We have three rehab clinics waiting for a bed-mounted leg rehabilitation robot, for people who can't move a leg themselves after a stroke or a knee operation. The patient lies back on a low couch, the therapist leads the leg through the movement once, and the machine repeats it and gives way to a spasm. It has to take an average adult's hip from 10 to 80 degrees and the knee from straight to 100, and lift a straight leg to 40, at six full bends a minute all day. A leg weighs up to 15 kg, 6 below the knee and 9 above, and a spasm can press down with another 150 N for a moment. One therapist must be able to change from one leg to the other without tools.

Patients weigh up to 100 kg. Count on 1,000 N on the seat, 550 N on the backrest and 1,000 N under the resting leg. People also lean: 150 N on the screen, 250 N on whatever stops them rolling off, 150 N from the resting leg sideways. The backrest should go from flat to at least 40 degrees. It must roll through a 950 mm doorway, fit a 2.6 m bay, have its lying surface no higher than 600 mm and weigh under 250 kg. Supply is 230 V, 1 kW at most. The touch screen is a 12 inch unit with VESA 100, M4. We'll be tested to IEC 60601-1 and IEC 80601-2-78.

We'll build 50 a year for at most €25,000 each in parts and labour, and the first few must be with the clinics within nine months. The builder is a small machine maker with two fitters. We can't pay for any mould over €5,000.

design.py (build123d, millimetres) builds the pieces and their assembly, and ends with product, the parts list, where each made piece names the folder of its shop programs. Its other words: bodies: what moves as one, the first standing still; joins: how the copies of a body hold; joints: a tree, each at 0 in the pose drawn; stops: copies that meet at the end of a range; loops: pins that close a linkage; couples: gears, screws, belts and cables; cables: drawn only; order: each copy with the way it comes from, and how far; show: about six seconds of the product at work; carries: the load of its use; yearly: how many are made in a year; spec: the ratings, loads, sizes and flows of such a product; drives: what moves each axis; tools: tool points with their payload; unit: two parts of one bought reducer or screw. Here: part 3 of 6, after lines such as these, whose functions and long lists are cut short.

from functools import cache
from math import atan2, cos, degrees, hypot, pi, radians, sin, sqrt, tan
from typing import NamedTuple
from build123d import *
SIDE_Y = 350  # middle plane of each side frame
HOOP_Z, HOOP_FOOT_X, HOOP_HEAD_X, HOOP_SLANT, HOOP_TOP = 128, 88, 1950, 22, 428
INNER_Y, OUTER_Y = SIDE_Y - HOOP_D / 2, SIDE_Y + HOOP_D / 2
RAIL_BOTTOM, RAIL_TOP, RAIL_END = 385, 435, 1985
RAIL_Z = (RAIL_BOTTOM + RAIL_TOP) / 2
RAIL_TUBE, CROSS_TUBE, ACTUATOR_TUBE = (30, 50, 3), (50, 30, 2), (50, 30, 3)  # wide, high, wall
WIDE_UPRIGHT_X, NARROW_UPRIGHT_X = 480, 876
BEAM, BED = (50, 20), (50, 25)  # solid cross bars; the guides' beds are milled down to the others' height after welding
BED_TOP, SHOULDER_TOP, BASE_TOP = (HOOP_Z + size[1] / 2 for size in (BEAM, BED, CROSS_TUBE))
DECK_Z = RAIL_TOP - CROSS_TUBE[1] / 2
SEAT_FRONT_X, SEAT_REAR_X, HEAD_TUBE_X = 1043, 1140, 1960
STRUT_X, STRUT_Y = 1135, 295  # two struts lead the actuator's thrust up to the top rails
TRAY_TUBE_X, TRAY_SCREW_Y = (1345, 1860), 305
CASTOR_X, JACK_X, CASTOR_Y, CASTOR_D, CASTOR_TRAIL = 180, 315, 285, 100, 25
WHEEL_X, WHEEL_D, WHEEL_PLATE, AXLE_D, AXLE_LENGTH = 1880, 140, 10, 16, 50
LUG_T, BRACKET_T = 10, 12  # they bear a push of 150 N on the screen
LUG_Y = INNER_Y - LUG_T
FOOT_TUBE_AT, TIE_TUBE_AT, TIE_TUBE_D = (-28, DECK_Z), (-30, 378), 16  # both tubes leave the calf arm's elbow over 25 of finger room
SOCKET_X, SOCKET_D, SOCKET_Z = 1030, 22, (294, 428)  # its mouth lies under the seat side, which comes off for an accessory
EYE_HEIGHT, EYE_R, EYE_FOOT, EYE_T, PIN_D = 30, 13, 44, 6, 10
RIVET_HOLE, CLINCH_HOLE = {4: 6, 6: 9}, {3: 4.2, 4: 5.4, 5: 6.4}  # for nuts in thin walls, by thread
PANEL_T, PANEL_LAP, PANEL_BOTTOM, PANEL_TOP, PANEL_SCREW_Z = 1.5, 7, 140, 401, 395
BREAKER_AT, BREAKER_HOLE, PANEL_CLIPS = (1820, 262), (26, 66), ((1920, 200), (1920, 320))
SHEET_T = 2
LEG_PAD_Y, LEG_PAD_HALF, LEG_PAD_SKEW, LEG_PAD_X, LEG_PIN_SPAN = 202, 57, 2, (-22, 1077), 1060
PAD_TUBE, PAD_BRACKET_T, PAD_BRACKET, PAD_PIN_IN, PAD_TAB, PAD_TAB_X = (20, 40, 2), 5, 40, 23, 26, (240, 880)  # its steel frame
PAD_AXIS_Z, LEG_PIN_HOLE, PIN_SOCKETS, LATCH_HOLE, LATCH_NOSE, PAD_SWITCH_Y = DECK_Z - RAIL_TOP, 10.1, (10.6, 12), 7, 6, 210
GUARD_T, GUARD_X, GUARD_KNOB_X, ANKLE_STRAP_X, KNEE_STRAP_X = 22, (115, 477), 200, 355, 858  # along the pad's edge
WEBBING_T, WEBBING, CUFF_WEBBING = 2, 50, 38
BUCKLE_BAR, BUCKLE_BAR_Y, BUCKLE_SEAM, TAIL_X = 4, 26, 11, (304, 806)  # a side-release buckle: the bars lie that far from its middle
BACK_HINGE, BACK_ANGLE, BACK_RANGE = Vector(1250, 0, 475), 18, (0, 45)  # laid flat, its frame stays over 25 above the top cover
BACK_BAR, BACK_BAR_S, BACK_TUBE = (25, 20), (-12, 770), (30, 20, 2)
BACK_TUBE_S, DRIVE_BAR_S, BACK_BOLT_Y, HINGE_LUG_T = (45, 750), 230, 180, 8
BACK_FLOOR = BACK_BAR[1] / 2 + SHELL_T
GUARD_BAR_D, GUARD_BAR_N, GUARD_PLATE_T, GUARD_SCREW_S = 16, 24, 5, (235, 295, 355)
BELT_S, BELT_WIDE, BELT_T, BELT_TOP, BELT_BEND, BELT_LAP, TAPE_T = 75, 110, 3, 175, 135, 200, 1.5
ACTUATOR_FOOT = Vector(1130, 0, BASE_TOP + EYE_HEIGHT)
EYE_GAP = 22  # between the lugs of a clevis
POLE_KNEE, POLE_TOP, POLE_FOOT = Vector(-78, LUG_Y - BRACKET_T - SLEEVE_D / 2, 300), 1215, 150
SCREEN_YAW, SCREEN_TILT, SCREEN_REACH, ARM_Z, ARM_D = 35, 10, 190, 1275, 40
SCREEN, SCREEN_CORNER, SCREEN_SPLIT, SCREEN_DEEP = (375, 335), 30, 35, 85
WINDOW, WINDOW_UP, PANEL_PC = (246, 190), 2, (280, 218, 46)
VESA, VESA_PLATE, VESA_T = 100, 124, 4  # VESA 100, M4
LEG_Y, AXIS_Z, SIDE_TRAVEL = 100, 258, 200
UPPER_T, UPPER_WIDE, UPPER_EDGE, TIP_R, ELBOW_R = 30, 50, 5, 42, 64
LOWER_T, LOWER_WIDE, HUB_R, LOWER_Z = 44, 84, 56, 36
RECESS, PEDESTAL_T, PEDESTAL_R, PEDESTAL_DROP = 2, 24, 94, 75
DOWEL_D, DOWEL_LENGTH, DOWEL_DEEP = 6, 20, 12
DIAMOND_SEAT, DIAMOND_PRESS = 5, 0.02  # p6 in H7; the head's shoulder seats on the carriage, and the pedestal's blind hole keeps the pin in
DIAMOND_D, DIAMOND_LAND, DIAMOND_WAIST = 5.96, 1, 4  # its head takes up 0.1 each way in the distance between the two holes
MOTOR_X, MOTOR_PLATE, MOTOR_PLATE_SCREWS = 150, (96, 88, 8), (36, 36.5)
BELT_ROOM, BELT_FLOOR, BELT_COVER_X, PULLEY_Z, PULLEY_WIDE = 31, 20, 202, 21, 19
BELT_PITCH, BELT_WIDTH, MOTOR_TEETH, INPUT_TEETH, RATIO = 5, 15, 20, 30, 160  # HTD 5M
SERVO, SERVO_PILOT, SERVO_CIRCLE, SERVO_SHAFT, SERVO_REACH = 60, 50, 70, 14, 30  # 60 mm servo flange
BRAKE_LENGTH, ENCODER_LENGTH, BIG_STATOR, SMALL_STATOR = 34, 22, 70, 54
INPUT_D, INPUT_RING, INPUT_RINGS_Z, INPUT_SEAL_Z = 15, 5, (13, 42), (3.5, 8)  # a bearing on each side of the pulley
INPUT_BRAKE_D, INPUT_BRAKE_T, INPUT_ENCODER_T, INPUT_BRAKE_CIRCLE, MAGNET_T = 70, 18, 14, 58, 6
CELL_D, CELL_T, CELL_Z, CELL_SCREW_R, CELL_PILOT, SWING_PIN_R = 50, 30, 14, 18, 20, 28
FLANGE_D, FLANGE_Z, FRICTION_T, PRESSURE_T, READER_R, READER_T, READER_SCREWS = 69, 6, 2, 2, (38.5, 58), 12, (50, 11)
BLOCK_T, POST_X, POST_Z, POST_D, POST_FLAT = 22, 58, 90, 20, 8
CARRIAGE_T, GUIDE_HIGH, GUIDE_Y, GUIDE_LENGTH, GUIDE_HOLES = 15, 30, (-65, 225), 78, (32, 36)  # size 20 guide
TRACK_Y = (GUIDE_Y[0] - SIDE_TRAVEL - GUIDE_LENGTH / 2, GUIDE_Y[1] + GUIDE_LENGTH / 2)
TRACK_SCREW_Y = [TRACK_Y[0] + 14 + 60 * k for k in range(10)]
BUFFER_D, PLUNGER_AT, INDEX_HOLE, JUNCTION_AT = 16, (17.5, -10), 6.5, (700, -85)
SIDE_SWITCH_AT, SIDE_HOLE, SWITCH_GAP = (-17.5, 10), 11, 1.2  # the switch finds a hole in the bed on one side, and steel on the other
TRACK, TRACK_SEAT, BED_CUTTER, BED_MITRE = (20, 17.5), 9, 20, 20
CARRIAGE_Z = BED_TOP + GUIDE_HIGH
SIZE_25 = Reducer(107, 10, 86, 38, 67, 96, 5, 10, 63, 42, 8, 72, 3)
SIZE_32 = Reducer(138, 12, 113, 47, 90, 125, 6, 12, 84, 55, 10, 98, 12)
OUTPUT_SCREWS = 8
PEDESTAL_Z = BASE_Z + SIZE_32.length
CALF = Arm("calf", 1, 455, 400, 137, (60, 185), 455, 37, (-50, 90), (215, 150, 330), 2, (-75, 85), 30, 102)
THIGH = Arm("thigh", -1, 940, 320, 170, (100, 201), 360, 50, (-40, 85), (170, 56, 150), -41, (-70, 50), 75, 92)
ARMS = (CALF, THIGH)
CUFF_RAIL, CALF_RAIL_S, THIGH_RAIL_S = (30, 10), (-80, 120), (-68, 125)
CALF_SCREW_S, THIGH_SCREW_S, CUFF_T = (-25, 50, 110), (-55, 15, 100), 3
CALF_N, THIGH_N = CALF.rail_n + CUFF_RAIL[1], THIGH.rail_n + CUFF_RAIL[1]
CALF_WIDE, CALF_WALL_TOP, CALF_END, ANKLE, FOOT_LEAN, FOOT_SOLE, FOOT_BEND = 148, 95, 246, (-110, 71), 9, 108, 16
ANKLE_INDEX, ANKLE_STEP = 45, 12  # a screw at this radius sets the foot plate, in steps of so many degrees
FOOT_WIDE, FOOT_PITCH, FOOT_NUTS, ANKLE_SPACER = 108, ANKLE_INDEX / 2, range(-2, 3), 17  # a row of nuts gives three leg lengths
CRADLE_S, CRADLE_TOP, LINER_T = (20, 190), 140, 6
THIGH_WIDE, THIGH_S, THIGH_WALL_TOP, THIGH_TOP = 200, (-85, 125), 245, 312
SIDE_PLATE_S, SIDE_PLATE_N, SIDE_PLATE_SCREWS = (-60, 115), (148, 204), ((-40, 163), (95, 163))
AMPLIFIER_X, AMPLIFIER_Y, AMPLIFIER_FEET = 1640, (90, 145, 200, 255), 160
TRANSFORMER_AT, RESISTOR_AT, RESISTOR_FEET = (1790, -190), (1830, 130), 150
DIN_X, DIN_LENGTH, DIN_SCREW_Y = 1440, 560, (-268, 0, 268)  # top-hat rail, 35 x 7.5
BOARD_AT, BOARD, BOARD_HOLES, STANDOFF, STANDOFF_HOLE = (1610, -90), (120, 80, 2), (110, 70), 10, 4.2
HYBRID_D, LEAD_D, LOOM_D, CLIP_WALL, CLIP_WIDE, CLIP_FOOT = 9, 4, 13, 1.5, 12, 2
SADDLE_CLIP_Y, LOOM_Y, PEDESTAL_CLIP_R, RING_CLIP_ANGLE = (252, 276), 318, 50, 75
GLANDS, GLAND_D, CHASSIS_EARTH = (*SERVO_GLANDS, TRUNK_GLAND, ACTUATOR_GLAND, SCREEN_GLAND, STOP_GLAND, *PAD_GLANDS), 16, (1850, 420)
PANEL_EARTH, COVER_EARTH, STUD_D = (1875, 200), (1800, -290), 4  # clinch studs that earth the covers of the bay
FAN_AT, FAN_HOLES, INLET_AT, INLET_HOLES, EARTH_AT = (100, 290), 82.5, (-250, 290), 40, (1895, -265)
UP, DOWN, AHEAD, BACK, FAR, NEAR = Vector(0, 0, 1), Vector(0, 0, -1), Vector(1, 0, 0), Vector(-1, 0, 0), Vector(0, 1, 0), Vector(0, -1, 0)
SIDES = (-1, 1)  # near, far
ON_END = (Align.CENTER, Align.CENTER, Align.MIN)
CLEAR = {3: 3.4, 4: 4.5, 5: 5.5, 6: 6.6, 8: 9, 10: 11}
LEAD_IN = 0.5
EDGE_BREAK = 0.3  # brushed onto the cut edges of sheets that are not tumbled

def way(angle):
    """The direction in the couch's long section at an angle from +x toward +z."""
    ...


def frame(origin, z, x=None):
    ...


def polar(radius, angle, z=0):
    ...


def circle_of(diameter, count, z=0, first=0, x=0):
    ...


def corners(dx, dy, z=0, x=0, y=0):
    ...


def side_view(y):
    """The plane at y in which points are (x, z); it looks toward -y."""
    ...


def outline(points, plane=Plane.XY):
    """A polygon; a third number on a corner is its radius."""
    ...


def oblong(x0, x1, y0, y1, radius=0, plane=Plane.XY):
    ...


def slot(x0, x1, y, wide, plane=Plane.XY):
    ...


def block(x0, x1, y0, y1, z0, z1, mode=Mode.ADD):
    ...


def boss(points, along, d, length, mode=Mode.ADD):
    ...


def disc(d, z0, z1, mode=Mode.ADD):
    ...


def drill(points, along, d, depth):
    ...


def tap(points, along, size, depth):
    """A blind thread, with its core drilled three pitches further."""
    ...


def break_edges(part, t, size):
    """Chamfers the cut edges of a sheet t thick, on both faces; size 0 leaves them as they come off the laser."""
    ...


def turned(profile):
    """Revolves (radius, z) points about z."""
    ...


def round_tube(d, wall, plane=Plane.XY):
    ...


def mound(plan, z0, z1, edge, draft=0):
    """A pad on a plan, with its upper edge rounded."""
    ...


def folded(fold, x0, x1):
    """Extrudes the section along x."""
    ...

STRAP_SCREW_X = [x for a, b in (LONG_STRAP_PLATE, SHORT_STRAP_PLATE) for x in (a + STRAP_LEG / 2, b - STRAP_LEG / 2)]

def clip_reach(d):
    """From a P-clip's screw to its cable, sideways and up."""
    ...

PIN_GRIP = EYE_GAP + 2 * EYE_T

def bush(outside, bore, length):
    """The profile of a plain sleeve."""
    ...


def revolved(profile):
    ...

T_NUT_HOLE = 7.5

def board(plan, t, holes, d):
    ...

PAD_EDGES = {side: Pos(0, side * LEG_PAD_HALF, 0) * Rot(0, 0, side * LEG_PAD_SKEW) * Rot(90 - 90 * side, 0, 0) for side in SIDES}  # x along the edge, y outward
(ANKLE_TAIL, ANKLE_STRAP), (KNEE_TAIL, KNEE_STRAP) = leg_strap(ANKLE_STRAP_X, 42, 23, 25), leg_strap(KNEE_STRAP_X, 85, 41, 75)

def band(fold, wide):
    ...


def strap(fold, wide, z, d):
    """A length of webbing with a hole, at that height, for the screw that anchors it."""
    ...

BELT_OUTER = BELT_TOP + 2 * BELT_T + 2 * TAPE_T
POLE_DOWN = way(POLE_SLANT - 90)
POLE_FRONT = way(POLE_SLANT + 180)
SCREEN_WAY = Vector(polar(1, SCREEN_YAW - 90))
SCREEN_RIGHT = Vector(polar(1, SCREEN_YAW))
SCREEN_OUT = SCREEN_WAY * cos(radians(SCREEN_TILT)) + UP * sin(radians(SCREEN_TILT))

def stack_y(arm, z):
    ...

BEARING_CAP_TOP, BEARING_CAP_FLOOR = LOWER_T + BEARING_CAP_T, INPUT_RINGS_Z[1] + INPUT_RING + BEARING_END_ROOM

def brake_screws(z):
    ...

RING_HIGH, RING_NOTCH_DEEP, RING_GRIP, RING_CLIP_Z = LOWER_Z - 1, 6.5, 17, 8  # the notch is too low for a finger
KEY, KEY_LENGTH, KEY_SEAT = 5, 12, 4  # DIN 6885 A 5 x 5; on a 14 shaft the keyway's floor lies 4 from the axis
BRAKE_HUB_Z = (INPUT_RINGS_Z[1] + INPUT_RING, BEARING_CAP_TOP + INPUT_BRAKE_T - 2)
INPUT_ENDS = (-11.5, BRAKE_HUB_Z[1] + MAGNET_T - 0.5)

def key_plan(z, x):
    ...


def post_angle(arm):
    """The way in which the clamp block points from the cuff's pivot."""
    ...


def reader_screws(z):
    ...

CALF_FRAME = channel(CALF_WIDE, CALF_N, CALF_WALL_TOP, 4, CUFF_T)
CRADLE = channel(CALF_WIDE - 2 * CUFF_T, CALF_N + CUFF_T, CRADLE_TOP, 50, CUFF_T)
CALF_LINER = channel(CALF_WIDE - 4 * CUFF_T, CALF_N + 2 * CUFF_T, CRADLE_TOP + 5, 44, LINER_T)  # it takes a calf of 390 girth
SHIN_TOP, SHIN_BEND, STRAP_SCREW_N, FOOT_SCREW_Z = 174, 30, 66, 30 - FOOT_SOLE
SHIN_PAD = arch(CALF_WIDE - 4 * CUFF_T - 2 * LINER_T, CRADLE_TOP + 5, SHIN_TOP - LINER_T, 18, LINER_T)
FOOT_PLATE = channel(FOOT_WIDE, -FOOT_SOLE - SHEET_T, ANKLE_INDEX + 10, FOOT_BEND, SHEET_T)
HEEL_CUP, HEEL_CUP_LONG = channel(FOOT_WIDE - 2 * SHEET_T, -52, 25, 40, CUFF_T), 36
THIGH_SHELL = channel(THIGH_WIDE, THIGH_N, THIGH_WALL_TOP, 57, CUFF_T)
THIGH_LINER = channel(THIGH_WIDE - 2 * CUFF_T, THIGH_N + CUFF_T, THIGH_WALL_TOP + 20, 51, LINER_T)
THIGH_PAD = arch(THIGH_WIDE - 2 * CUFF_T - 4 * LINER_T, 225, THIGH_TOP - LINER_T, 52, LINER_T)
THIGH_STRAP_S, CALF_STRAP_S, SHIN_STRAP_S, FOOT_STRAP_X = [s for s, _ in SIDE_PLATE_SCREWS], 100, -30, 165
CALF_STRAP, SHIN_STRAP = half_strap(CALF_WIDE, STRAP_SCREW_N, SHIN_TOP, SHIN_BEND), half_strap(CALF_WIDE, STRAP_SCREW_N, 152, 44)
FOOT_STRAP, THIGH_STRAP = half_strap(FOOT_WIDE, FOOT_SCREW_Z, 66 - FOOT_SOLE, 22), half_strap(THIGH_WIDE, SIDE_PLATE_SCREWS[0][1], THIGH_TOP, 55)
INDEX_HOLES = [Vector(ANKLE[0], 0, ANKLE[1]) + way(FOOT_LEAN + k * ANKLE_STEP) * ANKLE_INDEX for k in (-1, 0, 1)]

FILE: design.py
@cache
def make_calf_frame(edge=EDGE_BREAK):
    (s0, s1), top, low = CALF_RAIL_S, CALF_WALL_TOP, CALF_N + 11
    nose = ANKLE[0] - 24
    with BuildPart() as part:
        folded(CALF_FRAME, nose, CALF_END)
        flank = [(s0, CALF_N), (s1, CALF_N), (s1, low, 3), (200, 66, 30), (CALF_END, 70, 11), (CALF_END, top, 11), (nose, top, 21), (nose, low, 21), (s0, low, 3)]
        extrude(outline(flank, Plane.XZ), CALF_WIDE, both=True, mode=Mode.INTERSECT)
        break_edges(part, CUFF_T, edge)
        drill([(s, 0, CALF_N) for s in CALF_SCREW_S], UP, CLEAR[5], CUFF_T)
        drill([p + NEAR * CALF_WIDE for p in (Vector(ANKLE[0], 0, ANKLE[1]), *INDEX_HOLES)], FAR, CLEAR[5], 2 * CALF_WIDE)
        drill([(s, -CALF_WIDE, STRAP_SCREW_N) for s in (CALF_STRAP_S, SHIN_STRAP_S)], FAR, CLINCH_HOLE[4], 2 * CALF_WIDE)
    return part.part


def trough(fold, span, screws, d):
    with BuildPart() as part:
        folded(fold, *span)
        drill([(s, 0, 0) for s in screws], UP, d, fold.start[1])
    return part.part


@cache
def make_calf_cradle():
    return trough(CRADLE, CRADLE_S, CALF_SCREW_S[1:], CLEAR[5])


@cache
def make_calf_liner():
    return trough(CALF_LINER, (CRADLE_S[0] - 4, CRADLE_S[1] + 4), CALF_SCREW_S[1:], 12)


@cache
def make_shin_pad():
    return band(SHIN_PAD, CRADLE_S[1] - CRADLE_S[0])


@cache
def make_calf_strap():
    return strap(CALF_STRAP, CUFF_WEBBING, STRAP_SCREW_N, CLEAR[4])


@cache
def make_shin_strap():
    return strap(SHIN_STRAP, CUFF_WEBBING, STRAP_SCREW_N, CLEAR[4])


@cache
def make_foot_plate():
    """Its origin is on the ankle's axis, as set for the longest leg; x runs to the toes."""
    sole, heel, toe, top = -FOOT_SOLE - SHEET_T, -24, 238, FOOT_PLATE.start[1]
    with BuildPart() as part:
        folded(FOOT_PLATE, heel, toe)
        flank = [(heel, sole), (toe, sole), (toe, sole + 44, 12), (85, sole + 50, 60), (24, -22, 30), (14, top, 10), (-14, top, 10), (heel, -40, 30)]
        extrude(outline(flank, Plane.XZ), FOOT_WIDE, both=True, mode=Mode.INTERSECT)
        drill([(0, -FOOT_WIDE, k * FOOT_PITCH) for k in FOOT_NUTS], FAR, CLINCH_HOLE[5], 2 * FOOT_WIDE)
        drill([(FOOT_STRAP_X, -FOOT_WIDE, FOOT_SCREW_Z)], FAR, CLINCH_HOLE[4], 2 * FOOT_WIDE)
        drill([(x, -FOOT_WIDE, FOOT_SCREW_Z) for x in (60, 105, 215)], FAR, 7, 2 * FOOT_WIDE)
    return part.part


@cache
def make_ankle_pad():
    """Keeps the ankle off the foot plate's nuts; its y runs along their row"""
    half = ANKLE_INDEX + 9
    with BuildPart() as part:
        extrude(oblong(-14, 14, -half, half, 10), LINER_T)
        drill([(0, k * FOOT_PITCH, 0) for k in FOOT_NUTS], UP, 10, LINER_T)
    return part.part


@cache
def make_heel_cup():
    return band(HEEL_CUP, HEEL_CUP_LONG)


@cache
def make_foot_strap():
    return strap(FOOT_STRAP, CUFF_WEBBING, FOOT_SCREW_Z, CLEAR[4])


@cache
def make_thigh_shell():
    with BuildPart() as part:
        add(trough(THIGH_SHELL, THIGH_S, THIGH_SCREW_S, CLEAR[5]))
        drill([(s, -THIGH_WIDE, n) for s, n in SIDE_PLATE_SCREWS], FAR, CLINCH_HOLE[4], 2 * THIGH_WIDE)
    return part.part


@cache
def make_thigh_liner():
    with BuildPart() as part:
        add(trough(THIGH_LINER, (THIGH_S[0] - 4, THIGH_S[1] + 4), THIGH_SCREW_S, 12))
        drill([(s, -THIGH_WIDE, n) for s, n in SIDE_PLATE_SCREWS], FAR, 10, 2 * THIGH_WIDE)
    return part.part


@cache
def make_thigh_pad():
    return band(THIGH_PAD, THIGH_S[1] - THIGH_S[0])


@cache
def make_thigh_strap():
    return strap(THIGH_STRAP, CUFF_WEBBING, SIDE_PLATE_SCREWS[0][1], CLEAR[4])


@cache
def make_thigh_side_plate():
    with BuildPart() as part:
        extrude(oblong(*SIDE_PLATE_S, *SIDE_PLATE_N, 8), CUFF_T)
        extrude(slot(SIDE_PLATE_S[0] + 15, SIDE_PLATE_S[1] - 15, SIDE_PLATE_N[1] - 16, 12), CUFF_T, mode=Mode.SUBTRACT)
        drill([(s, n, 0) for s, n in SIDE_PLATE_SCREWS], UP, CLEAR[4], CUFF_T)
    return part.part


@cache
def make_brake_board():
    """Switches the four brakes, and opens the stop loop when the controller's heartbeat fails"""
    long, wide, t = BOARD
    return board(oblong(-long / 2, long / 2, -wide / 2, wide / 2), t, [p[:2] for p in corners(*BOARD_HOLES)], 3.2)


# ---- Standard parts ----
def hexagon(flats, z0, z1, mode=Mode.ADD):
    with BuildSketch(Plane.XY.offset(z0)) as section:
        RegularPolygon(flats / 2, 6, major_radius=False)
    extrude(section.sketch, z1 - z0, mode=mode)


def screw(d, length, head, key, deep):
    tip = min(0.12 * d, 0.6)
    with BuildPart() as part:
        turned([(0, -length), (d / 2 - tip, -length), (d / 2, tip - length), *head])
        hexagon(key, head[-1][1] - deep, head[-1][1], Mode.SUBTRACT)
    return part.part


@cache
def cap_screw(d, length):
    r, key = {4: (3.5, 3), 5: (4.25, 4), 6: (5, 5), 8: (6.5, 6), 10: (8, 8)}[d]
    return screw(d, length, [(d / 2, 0), (r, 0), (r, 0.9 * d), (r - 0.1 * d, d), (0, d)], key, 0.55 * d)


@cache
def button_screw(d, length):
    r, key = {3: (2.85, 2), 4: (3.8, 2.5), 5: (4.75, 3), 6: (5.25, 4), 8: (7, 5)}[d]
    high = 0.55 * d
    return screw(d, length, [(d / 2, 0), (r, 0), (r, 0.15 * high), (0.9 * r, 0.4 * high), (0.45 * r, high), (0, high)], key, 0.6 * high)


@cache
def sunk_screw(d, length):
    return screw(d, length, [(d / 2, -0.62 * d), (1.12 * d, 0), (0, 0)], 0.6 * d, 0.44 * d)


@cache
def tapping_screw(d, length):
    return revolved([(0, -length), (0.4, -length), (d / 2, 0.8 * d - length), (d / 2, 0), (0.95 * d, 0), (0.95 * d, 0.48 * d), (0.62 * d, 0.83 * d), (0, 0.83 * d)])


@cache
def nut(d, thin=False):
    flats, high = {4: (7, 3.2), 8: (13, 6.8), 12: (18, 10.8), 16: (22, 10)}[d]
    high = d / 2 if thin else high
    with BuildPart() as part:
        hexagon(flats, 0, high)
        disc(d, 0, high, Mode.SUBTRACT)
    return part.part


RIVET_NUT = {4: (4.5, 11), 6: (6, 15)}  # where the thread starts, and the length


@cache
def rivet_nut(d):
    """z = 0 on the wall; its thin head and the bulge behind the wall are left out"""
    (start, length), r = RIVET_NUT[d], RIVET_HOLE[d] / 2
    return revolved([(d / 2, -length), (r, -length), (r, 0), (r - 0.6, 0), (r - 0.6, -start), (d / 2, -start)])


@cache
def clinch_nut(d):
    """Its knurled shank bites into the sheet"""
    (r, high), shank = {3: (3.15, 1.5), 4: (3.95, 2), 5: (4.35, 2)}[d], CLINCH_HOLE[d] / 2 + 0.04
    return revolved([(d / 2, -0.9), (shank, -0.9), (shank, 0), (r, 0), (r, high), (d / 2, high)])


@cache
def make_cable_gland():
    """z = 0 on the wall."""
    with BuildPart() as part:
        turned([(0, -10), (GLAND_D / 2, -10), (GLAND_D / 2, 6), (9.5, 6), (9.5, 24, 4), (0, 24)])
        hexagon(19, 0, 4)
        hexagon(19.5, 7, 17)
        disc(9.2, -10, 24, Mode.SUBTRACT)
    return part.part


RIB_GRIP = 0.35  # how far a plug's ribs stand over its bore


@cache
def make_grease_cap():
    """Closes the 20 mm bore of a reducer's output flange."""
    return revolved([(0, 0), (10 + RIB_GRIP, 0), (10 + RIB_GRIP, 4), (8.5, 4), (8.5, 1.5), (0, 1.5)])


@cache
def dowel(d, length):
    c = d / 10
    return revolved([(0, 0), (d / 2 - c, 0), (d / 2, c), (d / 2, length - c), (d / 2 - c, length), (0, length)])


@cache
def make_diamond_pin():
    """Its shank is round; its head bears on two lands that face along y, square to the line to the round dowel."""
    shank, head, land, waist = (DIAMOND_SEAT + DIAMOND_PRESS) / 2, DIAMOND_D / 2, DIAMOND_LAND / 2, DIAMOND_WAIST / 2
    edge = sqrt(head**2 - land**2)
    with BuildPart() as part:
        turned([(0, 0), (shank - LEAD_IN, 0), (shank, LEAD_IN), (shank, DOWEL_DEEP), (head, DOWEL_DEEP), (head, DOWEL_LENGTH - 2 * LEAD_IN), (head - LEAD_IN, DOWEL_LENGTH), (0, DOWEL_LENGTH)])
        for side in SIDES:
            relief = [(side * x, y) for x, y in ((land, edge), (waist, 0), (land, -edge), (DOWEL_D, -DOWEL_D), (DOWEL_D, DOWEL_D))]
            extrude(outline(relief, Plane.XY.offset(DOWEL_DEEP)), DOWEL_LENGTH - DOWEL_DEEP, mode=Mode.SUBTRACT)
    return part.part


@cache
def sleeve(outside, bore, length):
    return revolved(bush(outside, bore, length))


@cache
def o_ring(bore, cord):
    with BuildPart() as part:
        Torus((bore + cord) / 2, cord / 2)
    return part.part


@cache
def lip_seal(bore, outside, wide):
    """Its open side is z = wide."""
    return revolved([(bore / 2, 0), (outside / 2, 0), (outside / 2, wide), (outside / 2 - 1.2, wide), (outside / 2 - 1.2, 1.2), (bore / 2 + 1.2, 1.2), (bore / 2 + 1.2, wide - 1), (bore / 2, wide - 1)])


@cache
def make_pin_clip():
    with BuildPart() as part:
        turned(bush(16, 8, 1))
        block(0, 9, -3.6, 3.6, 0, 1, Mode.SUBTRACT)
    return part.part


@cache
def make_shaft_key():
    with BuildPart() as part:
        extrude(key_plan(0, 0), KEY)
    return part.part


@cache
def make_tee_nut():
    """z = 0 on the board's upper face."""
    return revolved([(3, -9), (T_NUT_HOLE / 2, -9), (T_NUT_HOLE / 2, 0), (9.5, 0), (9.5, 1.2), (3, 1.2)])


@cache
def star_knob(across, high, d, stud):
    neck = max(high - 13, 1)
    with BuildPart() as part:
        turned([(0, -stud), (d / 2 - 0.6, -stud), (d / 2, 0.6 - stud), (d / 2, 0), (d, 0), (d, neck), (across / 2, neck + 3, 2), (across / 2, high, 3), (0, high)])
        drill(circle_of(across * 1.2, 7), UP, across * 0.32, high)
    return part.part


@cache
def buckle_half(wide, end):
    """The socket or the plug of a side-release buckle on a strap that runs along y; the prongs inside the socket are left out"""
    half, slot_end = wide / 2 + 4, BUCKLE_BAR + 1 - BUCKLE_BAR_Y
    with BuildPart() as part:
        extrude(oblong(-half, half, -BUCKLE_BAR_Y - 6, end, 2, Plane.XY.offset(WEBBING_T)), BUCKLE_BAR)
        extrude(oblong(-half, half, slot_end, end, 2), BUCKLE_BAR + 2 * WEBBING_T)
        block(-wide / 2 - 0.5, wide / 2 + 0.5, -BUCKLE_BAR_Y, slot_end, 0, 2 * BUCKLE_BAR, Mode.SUBTRACT)
        if end > 0:
            drill([(side * (half + 3), -5, 0) for side in SIDES], UP, 18, 2 * BUCKLE_BAR)
    return part.part


@cache
def make_rail_plug():
    wide, high, wall = RAIL_TUBE
    rib = wall - RIB_GRIP
    with BuildPart() as part:
        extrude(oblong(-high / 2, high / 2, -wide / 2, wide / 2, wall + 2), 3)
        extrude(oblong(rib - high / 2, high / 2 - rib, rib - wide / 2, wide / 2 - rib, 2), -12)
    return part.part


@cache
def tube_plug(d, wall, hole=0):
    rib = d / 2 - wall + RIB_GRIP
    return revolved([(hole / 2, 0), (rib - 2, 0), (rib - 2, -10), (rib, -10), (rib, 0), (d / 2, 0), (d / 2, 4, 3), (hole / 2, 4)])


@cache
def p_clip(d):
    """Its screw stands at the origin, and its cable runs along x."""
    y, z = clip_reach(d)
    with BuildPart() as part:
        block(-CLIP_WIDE / 2, CLIP_WIDE / 2, -5, y, 0, CLIP_FOOT)
        extrude(oblong(y - z, y + z, 0, 2 * z, z - 1, Plane.YZ), CLIP_WIDE / 2, both=True)
        drill([(-CLIP_WIDE / 2, y, z)], AHEAD, d + 0.1, CLIP_WIDE)
        disc(CLEAR[4], 0, CLIP_FOOT, Mode.SUBTRACT)
    return part.part


@cache
def make_grommet():
    """For a 13 mm hole in a 2 mm sheet; it is slit, and goes on after the lead's plug has passed the hole."""
    return revolved([(2.1, -1.5), (8, -1.5), (8, 0), (6.5, 0), (6.5, 2), (8, 2), (8, 3.5), (2.1, 3.5)])


@cache
def make_wave_spring():
    return sleeve(44, 34, FLANGE_Z - FRICTION_T - PRESSURE_T)


@cache
def make_pivot_encoder():
    """Reads the ring on the cuff shaft's flange, and passes the load cell's signals on; the cuff's pivot is at its origin."""
    with BuildPart() as part:
        extrude(oblong(*READER_R, -17, 17, 3), READER_T)
        drill(reader_screws(0), UP, CLEAR[4], READER_T)
    return part.part


# ---- Wheels ----
CASTOR_HIGH = HOOP_Z - BEAM[1] / 2
CASTOR_AXLE = (CASTOR_TRAIL, 0, CASTOR_D / 2 - CASTOR_HIGH)


@cache
def make_castor_stem():
    with BuildPart() as part:
        disc(12, 0, 18)
        hexagon(22, -7, 0)
        disc(11, -45, -7)
    return part.part


@cache
def make_castor_fork():
    x, _, z = CASTOR_AXLE
    with BuildPart() as part:
        disc(30, -55, -7)
        extrude(outline([(-15, -12), (x + 30, -12, 20), (x + 54, z + 16, 6), (x + 10, z - 14, 12), (-15, -55)], Plane.XZ), 14, both=True)
        block(x + 40, x + 70, -13, 13, z + 28, z + 34)  # brake pedal
        disc(11.1, -46, 0, Mode.SUBTRACT)
        drill([(x, -20, z)], FAR, 10.1, 40)
    return part.part


@cache
def make_castor_wheel():
    r = CASTOR_D / 2
    half = [(5, 15.5), (r, 15.5, 3), (r, 36, 6), (r - 12, 36), (r - 14, 33), (0, 38)]
    return revolved([(p[0], -p[1], *p[2:]) for p in reversed(half)] + half)


@cache
def make_rear_wheel():
    """z = 0 on the bracket."""
    r, bore, end = WHEEL_D / 2, AXLE_D / 2 + 0.05, AXLE_LENGTH - 0.2
    with BuildPart() as part:
        turned([(bore, 0.2), (14, 0.2), (14, 22), (r - 18, 22), (r - 16, 14), (r, 14, 8), (r, 46, 8), (r - 16, 46), (r - 18, 41), (20, 43), (16, end), (bore, end)])
        drill(circle_of(r + 2, 5, end, 20), DOWN, 22, 16)
    return part.part


@cache
def make_wheel_axle():
    """ISO 7379 shoulder screw; z = 0 on its shoulder."""
    return screw(12, 18, [(6, 0), (AXLE_D / 2, 0), (AXLE_D / 2, AXLE_LENGTH), (12, AXLE_LENGTH), (12, AXLE_LENGTH + 10), (11, AXLE_LENGTH + 11), (0, AXLE_LENGTH + 11)], 8, 6)


JACK_LIFT, JACK_LENGTH = 26, 150  # screwed down to the floor, its stud still passes through the beam


@cache
def make_jack_foot():
    with BuildPart() as part:
        turned([(0, 0), (30, 0), (30, 8), (12, 20), (6, 20), (6, JACK_LENGTH), (0, JACK_LENGTH)])
        hexagon(18, 20, 30)
    return part.part


# ---- Servos, reducers and belts ----
def servo_stator(length):
    """z = 0 on the flange; the shaft points to -z."""
    half = SERVO / 2
    with BuildPart() as part:
        extrude(oblong(-half, half, -half, half, 3), 8)
        extrude(outline([(half * s, 11 * t) if k else (11 * t, half * s) for k, s, t in ((1, 1, -1), (1, 1, 1), (0, 1, 1), (0, 1, -1), (1, -1, 1), (1, -1, -1), (0, -1, -1), (0, -1, 1))]), length)
        disc(SERVO_PILOT - 0.02, -3, 0)
        disc(31, 8, length, Mode.SUBTRACT)
        disc(16.1, -3, 8, Mode.SUBTRACT)
        drill(circle_of(SERVO_CIRCLE, 4, 0, 45), UP, CLEAR[5], 8)
    return part.part


def servo_rotor(length, brake=0):
    r, tail = SERVO_SHAFT / 2 - 0.01, length + brake + 12
    with BuildPart() as part:
        turned([(0, -SERVO_REACH), (r - 0.5, -SERVO_REACH), (r, 0.5 - SERVO_REACH), (r, -12), (8, -12), (8, 8.5), (15, 8.5), (15, length - 0.5), (5, length - 0.5), (5, tail), (0, tail)])
        extrude(key_plan(-21, KEY_SEAT), KEY)
        tap([(0, 0, -SERVO_REACH)], UP, 5, 11)
    return part.part


@cache
def make_base_stator():
    return servo_stator(BIG_STATOR)


@cache
def make_base_rotor():
    return servo_rotor(BIG_STATOR, BRAKE_LENGTH)


@cache
def make_elbow_stator():
    return servo_stator(SMALL_STATOR)


@cache
def make_elbow_rotor():
    return servo_rotor(SMALL_STATOR)


SERVO_PLUG = (46, 0, BRAKE_LENGTH / 2)


@cache
def servo_tail(bore_depth):
    """The housing behind the stator, with the servo's keyed hybrid socket: the base servo's brake, or the elbow servo's encoder."""
    with BuildPart() as part:
        disc(57, 0, BRAKE_LENGTH)
        block(20, 34, -12, 12, 5, BRAKE_LENGTH - 5)
        boss([(34, 0, SERVO_PLUG[2])], AHEAD, 18, SERVO_PLUG[0] - 34)
        disc(10.1, 0, bore_depth, Mode.SUBTRACT)
    return part.part


@cache
def servo_encoder():
    return revolved([(5.05, 0), (27, 0), (27, ENCODER_LENGTH, 4), (0, ENCODER_LENGTH), (0, 13), (5.05, 13)])


@cache
def make_elbow_brake():
    """Spring-applied, on the reducer's side of the belt."""
    with BuildPart() as part:
        turned(bush(INPUT_BRAKE_D, 25.2, INPUT_BRAKE_T))
        drill(brake_screws(0), UP, CLEAR[4], INPUT_BRAKE_T)
    return part.part


@cache
def make_brake_hub():
    """z as in the lower link; its neck bears on the outer bearing's inner ring."""
    with BuildPart() as part:
        disc(17.8, *BRAKE_HUB_Z)
        disc(25, BEARING_CAP_TOP + 1, BRAKE_HUB_Z[1])
        keyed_bore(*BRAKE_HUB_Z, INPUT_D)
    return part.part


@cache
def make_input_encoder():
    with BuildPart() as part:
        turned([(13, 0), (INPUT_BRAKE_D / 2, 0), (INPUT_BRAKE_D / 2, INPUT_ENCODER_T, 2), (0, INPUT_ENCODER_T), (0, 10), (13, 10)])
        drill(brake_screws(0), UP, CLEAR[4], INPUT_ENCODER_T)
    return part.part


OUTPUT_DISC, SEAL_GROOVE = 19, 1.6


def reducer_case(unit):
    """Circular spline and the housing of the output bearing."""
    face, bore, groove = unit.length - unit.flange_t, unit.output / 2 + 0.5, unit.seal / 2
    pilot = unit.pilot / 2 - 0.01
    with BuildPart() as part:
        turned([(bore + 7, 4), (unit.body / 2, 4), (unit.body / 2, face), (unit.flange / 2, face), (unit.flange / 2, unit.length), (groove + 2.5, unit.length),
                (groove + 2.5, unit.length - SEAL_GROOVE), (groove - 0.1, unit.length - SEAL_GROOVE), (groove - 0.1, unit.length), (pilot, unit.length),
                (pilot, unit.length + 3), (bore - 1, unit.length + 3), (bore - 1, OUTPUT_DISC + 1), (bore + 7, OUTPUT_DISC + 1)])
        drill(circle_of(unit.circle, unit.screws, face), UP, CLEAR[unit.screw], unit.flange_t)
    return part.part


def reducer_bearing(unit):
    """The crossed rollers."""
    return sleeve(unit.output + 15, unit.output + 0.1, OUTPUT_DISC - 4)


def reducer_output(unit):
    """Output flange and flexspline cup."""
    r = unit.output / 2 - 0.01
    with BuildPart() as part:
        turned([(10, 0), (r, 0), (r, OUTPUT_DISC), (r - 1, OUTPUT_DISC), (r - 1, unit.length - 1), (r - 2, unit.length - 1), (r - 2, OUTPUT_DISC), (10, OUTPUT_DISC)])
        drill(circle_of(unit.output_circle, OUTPUT_SCREWS), UP, unit.output_screw, OUTPUT_DISC - 2)
    return part.part


def keyed_bore(z0, z1, d=SERVO_SHAFT):
    disc(d, z0, z1, Mode.SUBTRACT)
    block(0, d / 2 + 2.3, -KEY / 2, KEY / 2, z0, z1, Mode.SUBTRACT)


BASE_WASHER_Z, ELBOW_WASHER_Z = SIZE_32.length + PEDESTAL_T - SERVO_REACH - 0.5, SIZE_25.length + INPUT_ENDS[0] - 0.5


def wave_generator(unit, washer_z):
    with BuildPart() as part:
        disc(unit.output - 4.4, unit.length - 14, unit.length - 2)
        disc(25, unit.length - 2, unit.length + unit.hub)
        disc(20, 0, washer_z, Mode.SUBTRACT)
        keyed_bore(0, unit.length + unit.hub)
    return part.part


@cache
def make_base_reducer():
    return reducer_case(SIZE_32)


@cache
def make_elbow_reducer():
    return reducer_case(SIZE_25)


@cache
def make_base_flexspline():
    return reducer_output(SIZE_32)


@cache
def make_elbow_flexspline():
    return reducer_output(SIZE_25)


@cache
def make_base_wave_generator():
    return wave_generator(SIZE_32, BASE_WASHER_Z)


@cache
def make_elbow_wave_generator():
    return wave_generator(SIZE_25, ELBOW_WASHER_Z)


def tip_radius(teeth):
    return teeth * BELT_PITCH / (2 * pi) - 0.57


def pulley(teeth, bore):
    r = tip_radius(teeth)
    with BuildPart() as part:
        disc(2 * r, 0, PULLEY_WIDE)
        drill(circle_of(2 * r - 1, teeth), UP, 3.1, PULLEY_WIDE)
        for z in (0, PULLEY_WIDE - 1.5):
            disc(2 * r + 5, z, z + 1.5)
        keyed_bore(0, PULLEY_WIDE, bore)
    return part.part


@cache
def make_motor_pulley():
    return pulley(MOTOR_TEETH, SERVO_SHAFT)


@cache
def make_input_pulley():
    return pulley(INPUT_TEETH, INPUT_D)


def belt(arm):
    """Its back; the teeth lie in the pulleys' grooves"""
    span = arm.lower - MOTOR_X
    lean = degrees(atan2(tip_radius(INPUT_TEETH) - tip_radius(MOTOR_TEETH), span))
    with BuildPart() as part:
        for back, mode in ((1.7, Mode.ADD), (0, Mode.SUBTRACT)):
            small, large = tip_radius(MOTOR_TEETH) + back, tip_radius(INPUT_TEETH) + back
            (a, b), (c, d) = polar(small, 90 + lean)[:2], polar(large, 90 + lean)[:2]
            with BuildSketch():
                with BuildLine():
                    ThreePointArc((a, b), (-small, 0), (a, -b))
                    ThreePointArc((span + c, d), (span + large, 0), (span + c, -d))
                    for s in SIDES:
                        Line((a, s * b), (span + c, s * d))
                make_face()
            extrude(amount=BELT_WIDTH, dir=UP, mode=mode)
    return part.part


@cache
def make_calf_belt():
    return belt(CALF)


@cache
def make_thigh_belt():
    return belt(THIGH)


CELL_PLUG = (0, -33, CELL_T / 2)


@cache
def make_load_cell():
    with BuildPart() as part:
        turned([(0, 2.5), (CELL_PILOT / 2, 2.5), (CELL_PILOT / 2, 0), (CELL_D / 2, 0), (CELL_D / 2, CELL_T), (9.98, CELL_T), (9.98, CELL_T + 2), (0, CELL_T + 2)])
        boss([CELL_PLUG], FAR, 10, 10)
        drill(circle_of(2 * CELL_SCREW_R, 4), UP, 5, 10)
        drill(circle_of(2 * CELL_SCREW_R, 4, CELL_T), DOWN, 5, 10)
    return part.part


SWITCH_NOSE, SWITCH_LENGTH = 22.2, 60  # the dog passes 0.8 from its face and never touches it; the lock nut sets the gap

SWITCH_GRIPS = {"Limit switch": SWITCH_NOSE + PEDESTAL_T, "Side switch": CARRIAGE_Z + CARRIAGE_T - SHOULDER_TOP - SWITCH_GAP}
PAD_SWITCH_NOSE = 2  # out of the seat's front tube


@cache
def proximity_switch(to_nut=None):
    """z = 0 on its sensing face."""
    with BuildPart() as part:
        disc(8, 0, SWITCH_LENGTH)
        if to_nut:
            hexagon(13, to_nut, to_nut + 4)
    return part.part


# ---- Side change ----
@cache
def make_guide_rail():
    with BuildPart() as part:
        block(-TRACK[0] / 2, TRACK[0] / 2, *TRACK_Y, 0, TRACK[1])
        for s in SIDES:
            drill([(s * 11, TRACK_Y[0], 11)], FAR, 6, TRACK_Y[1] - TRACK_Y[0])
        drill([(0, y, 0) for y in TRACK_SCREW_Y], UP, 6, TRACK[1])
        drill([(0, y, TRACK_SEAT) for y in TRACK_SCREW_Y], UP, 9.5, TRACK[1])
    return part.part


@cache
def make_guide_block():
    """z = 0 under the rail."""
    half = GUIDE_LENGTH / 2
    with BuildPart() as part:
        block(-22, 22, -half, half, 4.6, GUIDE_HIGH)
        block(-TRACK[0] / 2 - 0.05, TRACK[0] / 2 + 0.05, -half, half, 0, TRACK[1] + 0.05, Mode.SUBTRACT)
        for s in SIDES:
            boss([(s * 11, -half, 11)], FAR, 5.9, GUIDE_LENGTH)
        drill(corners(*GUIDE_HOLES, GUIDE_HIGH), DOWN, 5, 7)
    return part.part


@cache
def make_track_buffer():
    return revolved([(0, -10), (2.5, -10), (2.5, 0), (BUFFER_D / 2, 0), (BUFFER_D / 2, 24, 2), (0, 24)])


PLUNGER_NOSE, PLUNGER_STROKE = CARRIAGE_T + GUIDE_HIGH - 2, 9


@cache
def plunger_body(nose):
    with BuildPart() as part:
        disc(12, -nose, 20)
        hexagon(17, 0, 6)
        disc(6.1, -nose, 20, Mode.SUBTRACT)
    return part.part


@cache
def plunger_pin(nose):
    tip = -nose - PLUNGER_STROKE
    return revolved([(0, tip), (2.5, tip), (3, tip + 0.5), (3, 20), (7, 20), (7, 30), (14, 34, 2), (14, 42, 4), (0, 42)])


# ---- Backrest drive ----
def backrest_frame(angle):
    return frame(BACK_HINGE, way(90 + angle), way(angle))


def rod_eye(angle):
    return (backrest_frame(angle) * Pos(DRIVE_BAR_S, 0, -BACK_BAR[1] / 2 - EYE_HEIGHT)).position


def actuator_length(angle):
    return (rod_eye(angle) - ACTUATOR_FOOT).length


ACTUATOR_PLUG = (150, -55, -36)


@cache
def make_actuator_case():
    """z = 0 on the rear pin; x runs to the rod's eye."""
    with BuildPart() as part:
        extrude(slot(-12, 36, 0, 24, Plane.XZ), EYE_GAP / 2 - 0.5, both=True)
        extrude(oblong(-86, 30, -31, 31, 26, Plane.YZ.offset(24)), 62)
        boss([(86, 0, 0)], AHEAD, 40, 300)
        boss([(86, ACTUATOR_PLUG[1], 0)], AHEAD, 55, 125)
        boss([ACTUATOR_PLUG], UP, 14, 12)
        drill([(88, 0, 0)], AHEAD, 25.2, 300)
        drill([(0, -20, 0)], FAR, PIN_D + 0.05, 40)
    return part.part


@cache
def make_actuator_rod():
    """Its origin is at the eye."""
    with BuildPart() as part:
        extrude(slot(-36, 12, 0, 24, Plane.XZ), EYE_GAP / 2 - 0.5, both=True)
        boss([(-26, 0, 0)], BACK, 25, 305)
        drill([(0, -20, 0)], FAR, PIN_D + 0.05, 40)
    return part.part


# ---- Electrics ----
FOOT_T, AMPLIFIER_HIGH, MODULE_HIGH, DIN_HIGH = 3, 160, 90, 7.5


def footed_unit(long, wide, high, feet):
    """A case with a screw foot at each end of x."""
    block(-long / 2, long / 2, -wide / 2, wide / 2, 0, high)
    block(-feet / 2 - 7, feet / 2 + 7, -10, 10, 0, FOOT_T)
    drill([(s * feet / 2, 0, 0) for s in SIDES], UP, CLEAR[4], FOOT_T)


@cache
def make_servo_amplifier():
    with BuildPart() as part:
        footed_unit(140, 45, AMPLIFIER_HIGH - 10, AMPLIFIER_FEET)
        for y in (8, 15):
            block(-70, 70, y, y + 4, 10, 110, Mode.SUBTRACT)
        for x in (-50, -17, 17, 50):
            block(x - 12, x + 12, -8, 8, AMPLIFIER_HIGH - 10, AMPLIFIER_HIGH)
    return part.part


@cache
def make_braking_resistor():
    with BuildPart() as part:
        footed_unit(130, 40, 22, RESISTOR_FEET)
    return part.part


@cache
def make_junction_box():
    with BuildPart() as part:
        footed_unit(112, 50, 26, 130)
        boss([(x, y, 26) for x in (-42, -14, 14, 42) for y in (-12, 12)], UP, 14, 8)
    return part.part


@cache
def make_transformer():
    return revolved([(4, 0), (85, 0, 14), (85, 80, 14), (0, 80), (0, 20), (4, 20)])


@cache
def make_din_rail():
    with BuildPart() as part:
        half = [(13.5, 0), (13.5, DIN_HIGH - 1), (17.5, DIN_HIGH - 1), (17.5, DIN_HIGH), (12.5, DIN_HIGH), (12.5, 1)]
        extrude(outline(half + [(-x, z) for x, z in reversed(half)], Plane.XZ), DIN_LENGTH / 2, both=True)
        drill([(0, y, 0) for y in DIN_SCREW_Y], UP, CLEAR[4], 1)
    return part.part


@cache
def din_module(wide):
    """Clips onto the rail; its terminals lie on the two shoulders."""
    with BuildPart() as part:
        half = [(14.5, DIN_HIGH), (14.5, 24), (17.5, 24), (17.5, DIN_HIGH - 1), (17, DIN_HIGH - 1), (17.5, 4), (19, 4), (19, 24), (21, 24), (21, 4), (50, 4), (50, MODULE_HIGH), (30, MODULE_HIGH), (30, MODULE_HIGH + 18)]
        extrude(outline(half + [(-x, z) for x, z in reversed(half)], Plane.XZ), wide / 2, both=True)
    return part.part


@cache
def make_fan():
    with BuildPart() as part:
        extrude(oblong(-46, 46, -46, 46, 5), 25)
        extrude(round_tube(88, 25), 25, mode=Mode.SUBTRACT)
        for angle in range(0, 180, 45):
            with Locations(Rot(0, 0, angle)):
                Box(90, 3, 4, align=ON_END)
        drill(corners(FAN_HOLES, FAN_HOLES), UP, 4, 25)
    return part.part


@cache
def make_mains_inlet():
    """IEC C14; z = 0 on the wall."""
    with BuildPart() as part:
        extrude(oblong(-25, 25, -18, 18, 6), 3)
        extrude(oblong(-13.5, 13.5, -15.5, 15.5, 2), -55)
        block(-12, 12, -6, 11, -14, 3, Mode.SUBTRACT)
        drill([(s * INLET_HOLES / 2, 0, 0) for s in SIDES], UP, CLEAR[3], 3)
    return part.part


@cache
def make_main_breaker():
    wide, high = BREAKER_HOLE
    with BuildPart() as part:
        extrude(oblong(-wide / 2 - 4, wide / 2 + 4, -high / 2 - 6, high / 2 + 6, 3), 3)
        extrude(outline([(-22, 3), (22, 3), (22, 10), (0, 6), (-22, 6)], Plane.YZ), 9, both=True)
        block(-wide / 2, wide / 2, -high / 2, high / 2, -30, 0)
        for s in SIDES:
            extrude(outline([(s * high / 2, -PANEL_T), (s * (high / 2 + 0.6), -PANEL_T), (s * high / 2, -6)], Plane.YZ), 6, both=True)
            extrude(outline([(s * y, z) for y, z in ((high / 2 - 1.2, -0.5), (high / 2 - 3, -0.5), (high / 2 - 3, -20), (high / 2 - 1.2, -20))], Plane.YZ), wide, both=True, mode=Mode.SUBTRACT)
    return part.part


@cache
def panel_button(d, head, high, wall):
    """A head on the panel, a barrel for the ring nut and the contact block."""
    return revolved([(0, -wall - 28), (d / 2 - 1, -wall - 28), (d / 2 - 1, -wall - 7), (d / 2, -wall - 7), (d / 2, 0), (d / 2 + 2, 0), (d / 2 + 2, high / 3),
                     (head / 2, high / 3 + 0.5), (head / 2, high, high / 3), (0, high)])


@cache
def make_hand_socket():
    return revolved([(0, -36), (6, -36), (6, 0), (10, 0), (10, 3), (7, 3), (7, 16), (0, 16)])


@cache
def make_hand_switch():
    """The patient holds it; with nobody on the couch it lies on the pelvic belt."""
    with BuildPart() as part:
        add(mound(oblong(-19, 19, -13, 13, 6), 0, 78, 5))
        disc(14, 78, 82)
    return part.part


@cache
def make_panel_computer():
    """z = 0 on its glass."""
    wide, high, deep = PANEL_PC
    with BuildPart() as part:
        extrude(oblong(-wide / 2, wide / 2, -high / 2, high / 2, 6), -deep)
        drill(corners(VESA, VESA, -deep), UP, 4, 10)
    return part.part


# ---- Where each copy lies ----
def heads(points, toward, on=Location()):
    """Places whose z points the given way."""
    return [on * frame(p, toward) for p in points]


def flank(side, y, t, x=0, z=0):
    """For a plate drawn in (x, z) that lies from y outward on that side."""
    return Pos(x, 0, z) * side_view(y + t if side > 0 else -y).location


def half_turn(side):
    """Turns a far-side piece round for the near side."""
    return Rot(0, 0, 90 - 90 * side)


def base(arm):
    return Vector(arm.base_x, 0, AXIS_Z)


def elbow(arm):
    return base(arm) + way(arm.lower_angle) * arm.lower


def pivot(arm):
    return elbow(arm) + way(arm.upper_angle) * arm.upper


def stack(arm, point, angle, z):
    return frame(point + FAR * stack_y(arm, z), FAR * arm.side, way(angle))


def on_base(arm, z=0):
    return stack(arm, base(arm), 90 - 90 * arm.side, PEDESTAL_Z + z)


def on_lower(arm, x=0, z=0):
    return stack(arm, base(arm), arm.lower_angle, LOWER_Z) * Pos(x, 0, z)


def on_upper(arm, x=0, z=0):
    return stack(arm, elbow(arm), arm.upper_angle, 0) * Pos(x, 0, z)


def on_shaft(arm, z=0):
    return stack(arm, pivot(arm), post_angle(arm), z)


def on_cuff(arm, s=0, n=0):
    return frame(pivot(arm) + FAR * LEG_Y, way(90 + arm.cuff_angle), way(arm.cuff_angle)) * Pos(s, 0, n)


def on_post(arm, n=0):
    return on_cuff(arm, -arm.side * POST_X, n)


def base_servo(arm, z=0):
    """Both have their sockets toward the head."""
    return on_base(arm, PEDESTAL_T + z) * half_turn(arm.side)


def elbow_servo(arm, z=0):
    return on_lower(arm, MOTOR_X, LOWER_T + MOTOR_PLATE[2] + z) * Rot(0, 0, 90 * arm.side)


def both(place):
    """The calf arm's copies, then the thigh arm's."""
    found = [place(arm) for arm in ARMS]
    return [at for one in found for at in (one if isinstance(one, list) else [one])]


def on_buckle(fold):
    """The middle of the buckle that a strap ends in, with y along the strap."""
    _, _, heading, end, _ = list(fold.walk())[-3]
    at, out = end + Vector(polar(BUCKLE_BAR_Y, heading)), Vector(polar(1, heading + 90))
    return frame((0, at.X, at.Y), (0, out.X, out.Y), AHEAD)


def walls(on, half, points):
    """Places on both walls of a cuff, whose z points outward; with half below zero, on their inner faces, pointing inward."""
    return [on * frame((s, side * abs(half), n), FAR * side * (1 if half > 0 else -1)) for side in SIDES for s, n in points]


def on_input(arm, z=0):
    return on_lower(arm, arm.lower, z)


def on_pedestal_clip(arm, z=0):
    return on_base(arm, PEDESTAL_T + z) * Pos(0, -PEDESTAL_CLIP_R, 0) * TURN


def on_ring_clip(arm):
    """Midway in the upper link's sweep."""
    angle = arm.side * RING_CLIP_ANGLE
    return on_input(arm) * frame(polar(ELBOW_R, angle, -RING_CLIP_Z), polar(1, angle), polar(1, angle - 90))


FLIP, TURN = Rot(180, 0, 0), Rot(0, 0, 180)
ON_PAD = Pos(FOOT_TUBE_AT[0], -LEG_PAD_Y, RAIL_TOP) * Rot(0, 0, LEG_PAD_SKEW)
ON_PAD_BOARD, ON_PAD_AXIS = ON_PAD * Pos(0, 0, PAD_BRACKET_T), ON_PAD * Pos(0, 0, PAD_AXIS_Z)
ON_EDGE = ON_PAD_AXIS * PAD_EDGES[1]
PAD_ENDS = [ON_PAD * Pos(PAD_PIN_IN, 0, 0) * Rot(0, 0, -90), ON_PAD * Pos(LEG_PIN_SPAN - PAD_PIN_IN, 0, 0) * Rot(0, 0, 90)]
LEG_STRAPS = [ON_EDGE * Pos(x, 0, -RAIL_TOP - PAD_AXIS_Z) for x in (ANKLE_STRAP_X, KNEE_STRAP_X)]
LEG_BUCKLES = [at * on_buckle(fold) for at, fold in zip(LEG_STRAPS, (ANKLE_TAIL, KNEE_TAIL))]
ON_BACK = backrest_frame(BACK_ANGLE)
ON_ACTUATOR = frame(ACTUATOR_FOOT, (rod_eye(BACK_ANGLE) - ACTUATOR_FOOT).cross(FAR), rod_eye(BACK_ANGLE) - ACTUATOR_FOOT)
ARM_ROOT = Vector(POLE_KNEE.X, POLE_KNEE.Y, ARM_Z)
ON_SCREEN = frame(ARM_ROOT + SCREEN_OUT * SCREEN_REACH, SCREEN_OUT, SCREEN_RIGHT)
ON_SCREEN_BACK = ON_SCREEN * frame((0, 0, -SCREEN_SPLIT), DOWN, BACK)
ON_SLEEVE, ON_SOCKET = frame(ARM_ROOT, UP, SCREEN_WAY), frame(POLE_KNEE, POLE_DOWN, POLE_FRONT)
ON_FOOT = on_cuff(CALF, *ANKLE) * frame((0, 0, 0), way(FOOT_LEAN), way(90 + FOOT_LEAN))
ON_DECK, ON_CUSHION, CARRIAGE_TOP = Pos(0, 0, RAIL_TOP), ON_BACK * Pos(0, 0, BACK_FLOOR), CARRIAGE_Z + CARRIAGE_T
CUFF_STRAPS = {"Calf strap": (CALF_STRAP, [on_cuff(CALF, CALF_STRAP_S)]), "Shin strap": (SHIN_STRAP, [on_cuff(CALF, SHIN_STRAP_S)]),
               "Foot strap": (FOOT_STRAP, [ON_FOOT * Pos(FOOT_STRAP_X, 0, 0)]), "Thigh strap": (THIGH_STRAP, [on_cuff(THIGH, s) for s in THIGH_STRAP_S])}
CUFF_BUCKLES = [at * on_buckle(fold) for fold, places in CUFF_STRAPS.values() for at in places]
STRAP_ANCHORS = [(s, STRAP_SCREW_N) for s in (CALF_STRAP_S, SHIN_STRAP_S)], [(FOOT_STRAP_X, FOOT_SCREW_Z)]  # on the calf frame and on the foot plate
HAND_SWITCH_AT = Vector(BELT_S + 30, -85, BELT_OUTER + 13)
ON_EARTH = frame((CHASSIS_EARTH[0], -INNER_Y, CHASSIS_EARTH[1]), FAR)
COVER_STUDS = [*((frame((PANEL_EARTH[0], side * INNER_Y, PANEL_EARTH[1]), NEAR * side), PANEL_T) for side in SIDES), (frame((*COVER_EARTH, RAIL_TOP + SHEET_T), DOWN), SHEET_T)]  # with their sheets
ACCESSORY_SOCKETS = [Pos(SOCKET_X, side * (OUTER_Y + SOCKET_D / 2), SOCKET_Z[0]) for side in SIDES]
WHEEL_Y = SIDE_Y + WHEEL_PLATE / 2
PINS = [*(frame(BACK_HINGE + FAR * side * (SIDE_Y + BACK_BAR[0]), FAR * side, AHEAD) for side in SIDES), *(frame(p + FAR * PIN_GRIP / 2, FAR, AHEAD) for p in (ACTUATOR_FOOT, rod_eye(BACK_ANGLE)))]
STRAP_SCREWS = [(side, x) for side in SIDES for x in STRAP_SCREW_X]
GUARD_STUDS = [(side, s) for side in SIDES for s in GUARD_SCREW_S]
MODULES = {"Power supply": ((-220,), 65), "Contactor": ((-155, -105), 45), "Safety relay": ((-50,), 45), "Terminal block": ((50,), 60), "Motion controller": ((175,), 150)}  # y on the rail, width

AT = {
    "Side hoop": [Pos(0, side * SIDE_Y, 0) for side in SIDES],
    "Near top rail": [Pos(0, -SIDE_Y, RAIL_Z)],
    "Far top rail": [Pos(0, SIDE_Y, RAIL_Z)],
    "Wide upright": [Pos(WIDE_UPRIGHT_X, side * SIDE_Y, HOOP_Z) * half_turn(-side) for side in SIDES],
    "Narrow upright": [Pos(NARROW_UPRIGHT_X, side * SIDE_Y, HOOP_Z) * half_turn(-side) for side in SIDES],
    "Foot beam": [Pos(x, 0, HOOP_Z) for x in (CASTOR_X, JACK_X)],
    "Rail bed": both(lambda arm: Pos(arm.base_x, 0, HOOP_Z)),
    "Actuator tube": [Pos(ACTUATOR_FOOT.X, 0, HOOP_Z)],
    "Seat strut": [Pos(STRUT_X, side * STRUT_Y, BASE_TOP) for side in SIDES],
    "Base tube": [Pos(x, 0, HOOP_Z) for x in TRAY_TUBE_X],
    "Seat front tube": [Pos(SEAT_FRONT_X, 0, DECK_Z)],
    "Seat rear tube": [Pos(SEAT_REAR_X, 0, DECK_Z)],
    "Head tube": [Pos(HEAD_TUBE_X, 0, DECK_Z)],
    "Foot tube": [Pos(FOOT_TUBE_AT[0], 0, FOOT_TUBE_AT[1])],
    "Tie tube": [Pos(TIE_TUBE_AT[0], 0, TIE_TUBE_AT[1])],
    "Accessory socket": ACCESSORY_SOCKETS,
    "Socket plug": [at * FLIP for at in ACCESSORY_SOCKETS],
    "Pole lug": [flank(side, LUG_Y, LUG_T) for side in SIDES],
    "Wheel bracket": [flank(side, WHEEL_Y - WHEEL_PLATE, WHEEL_PLATE, WHEEL_X, WHEEL_D / 2) for side in SIDES],
    "Hinge lug": [flank(side, SIDE_Y + BACK_BAR[0] - PIN_GRIP, HINGE_LUG_T, BACK_HINGE.X, RAIL_TOP) for side in SIDES],
    "Actuator lug": [*(flank(side, EYE_GAP / 2, EYE_T, ACTUATOR_FOOT.X, BASE_TOP) for side in SIDES),
                     *(ON_BACK * Pos(DRIVE_BAR_S, 0, -BACK_BAR[1] / 2) * FLIP * flank(-side, EYE_GAP / 2, EYE_T) for side in SIDES)],
    "Rail plug": [frame((RAIL_END, side * SIDE_Y, RAIL_Z), AHEAD, UP) for side in SIDES],
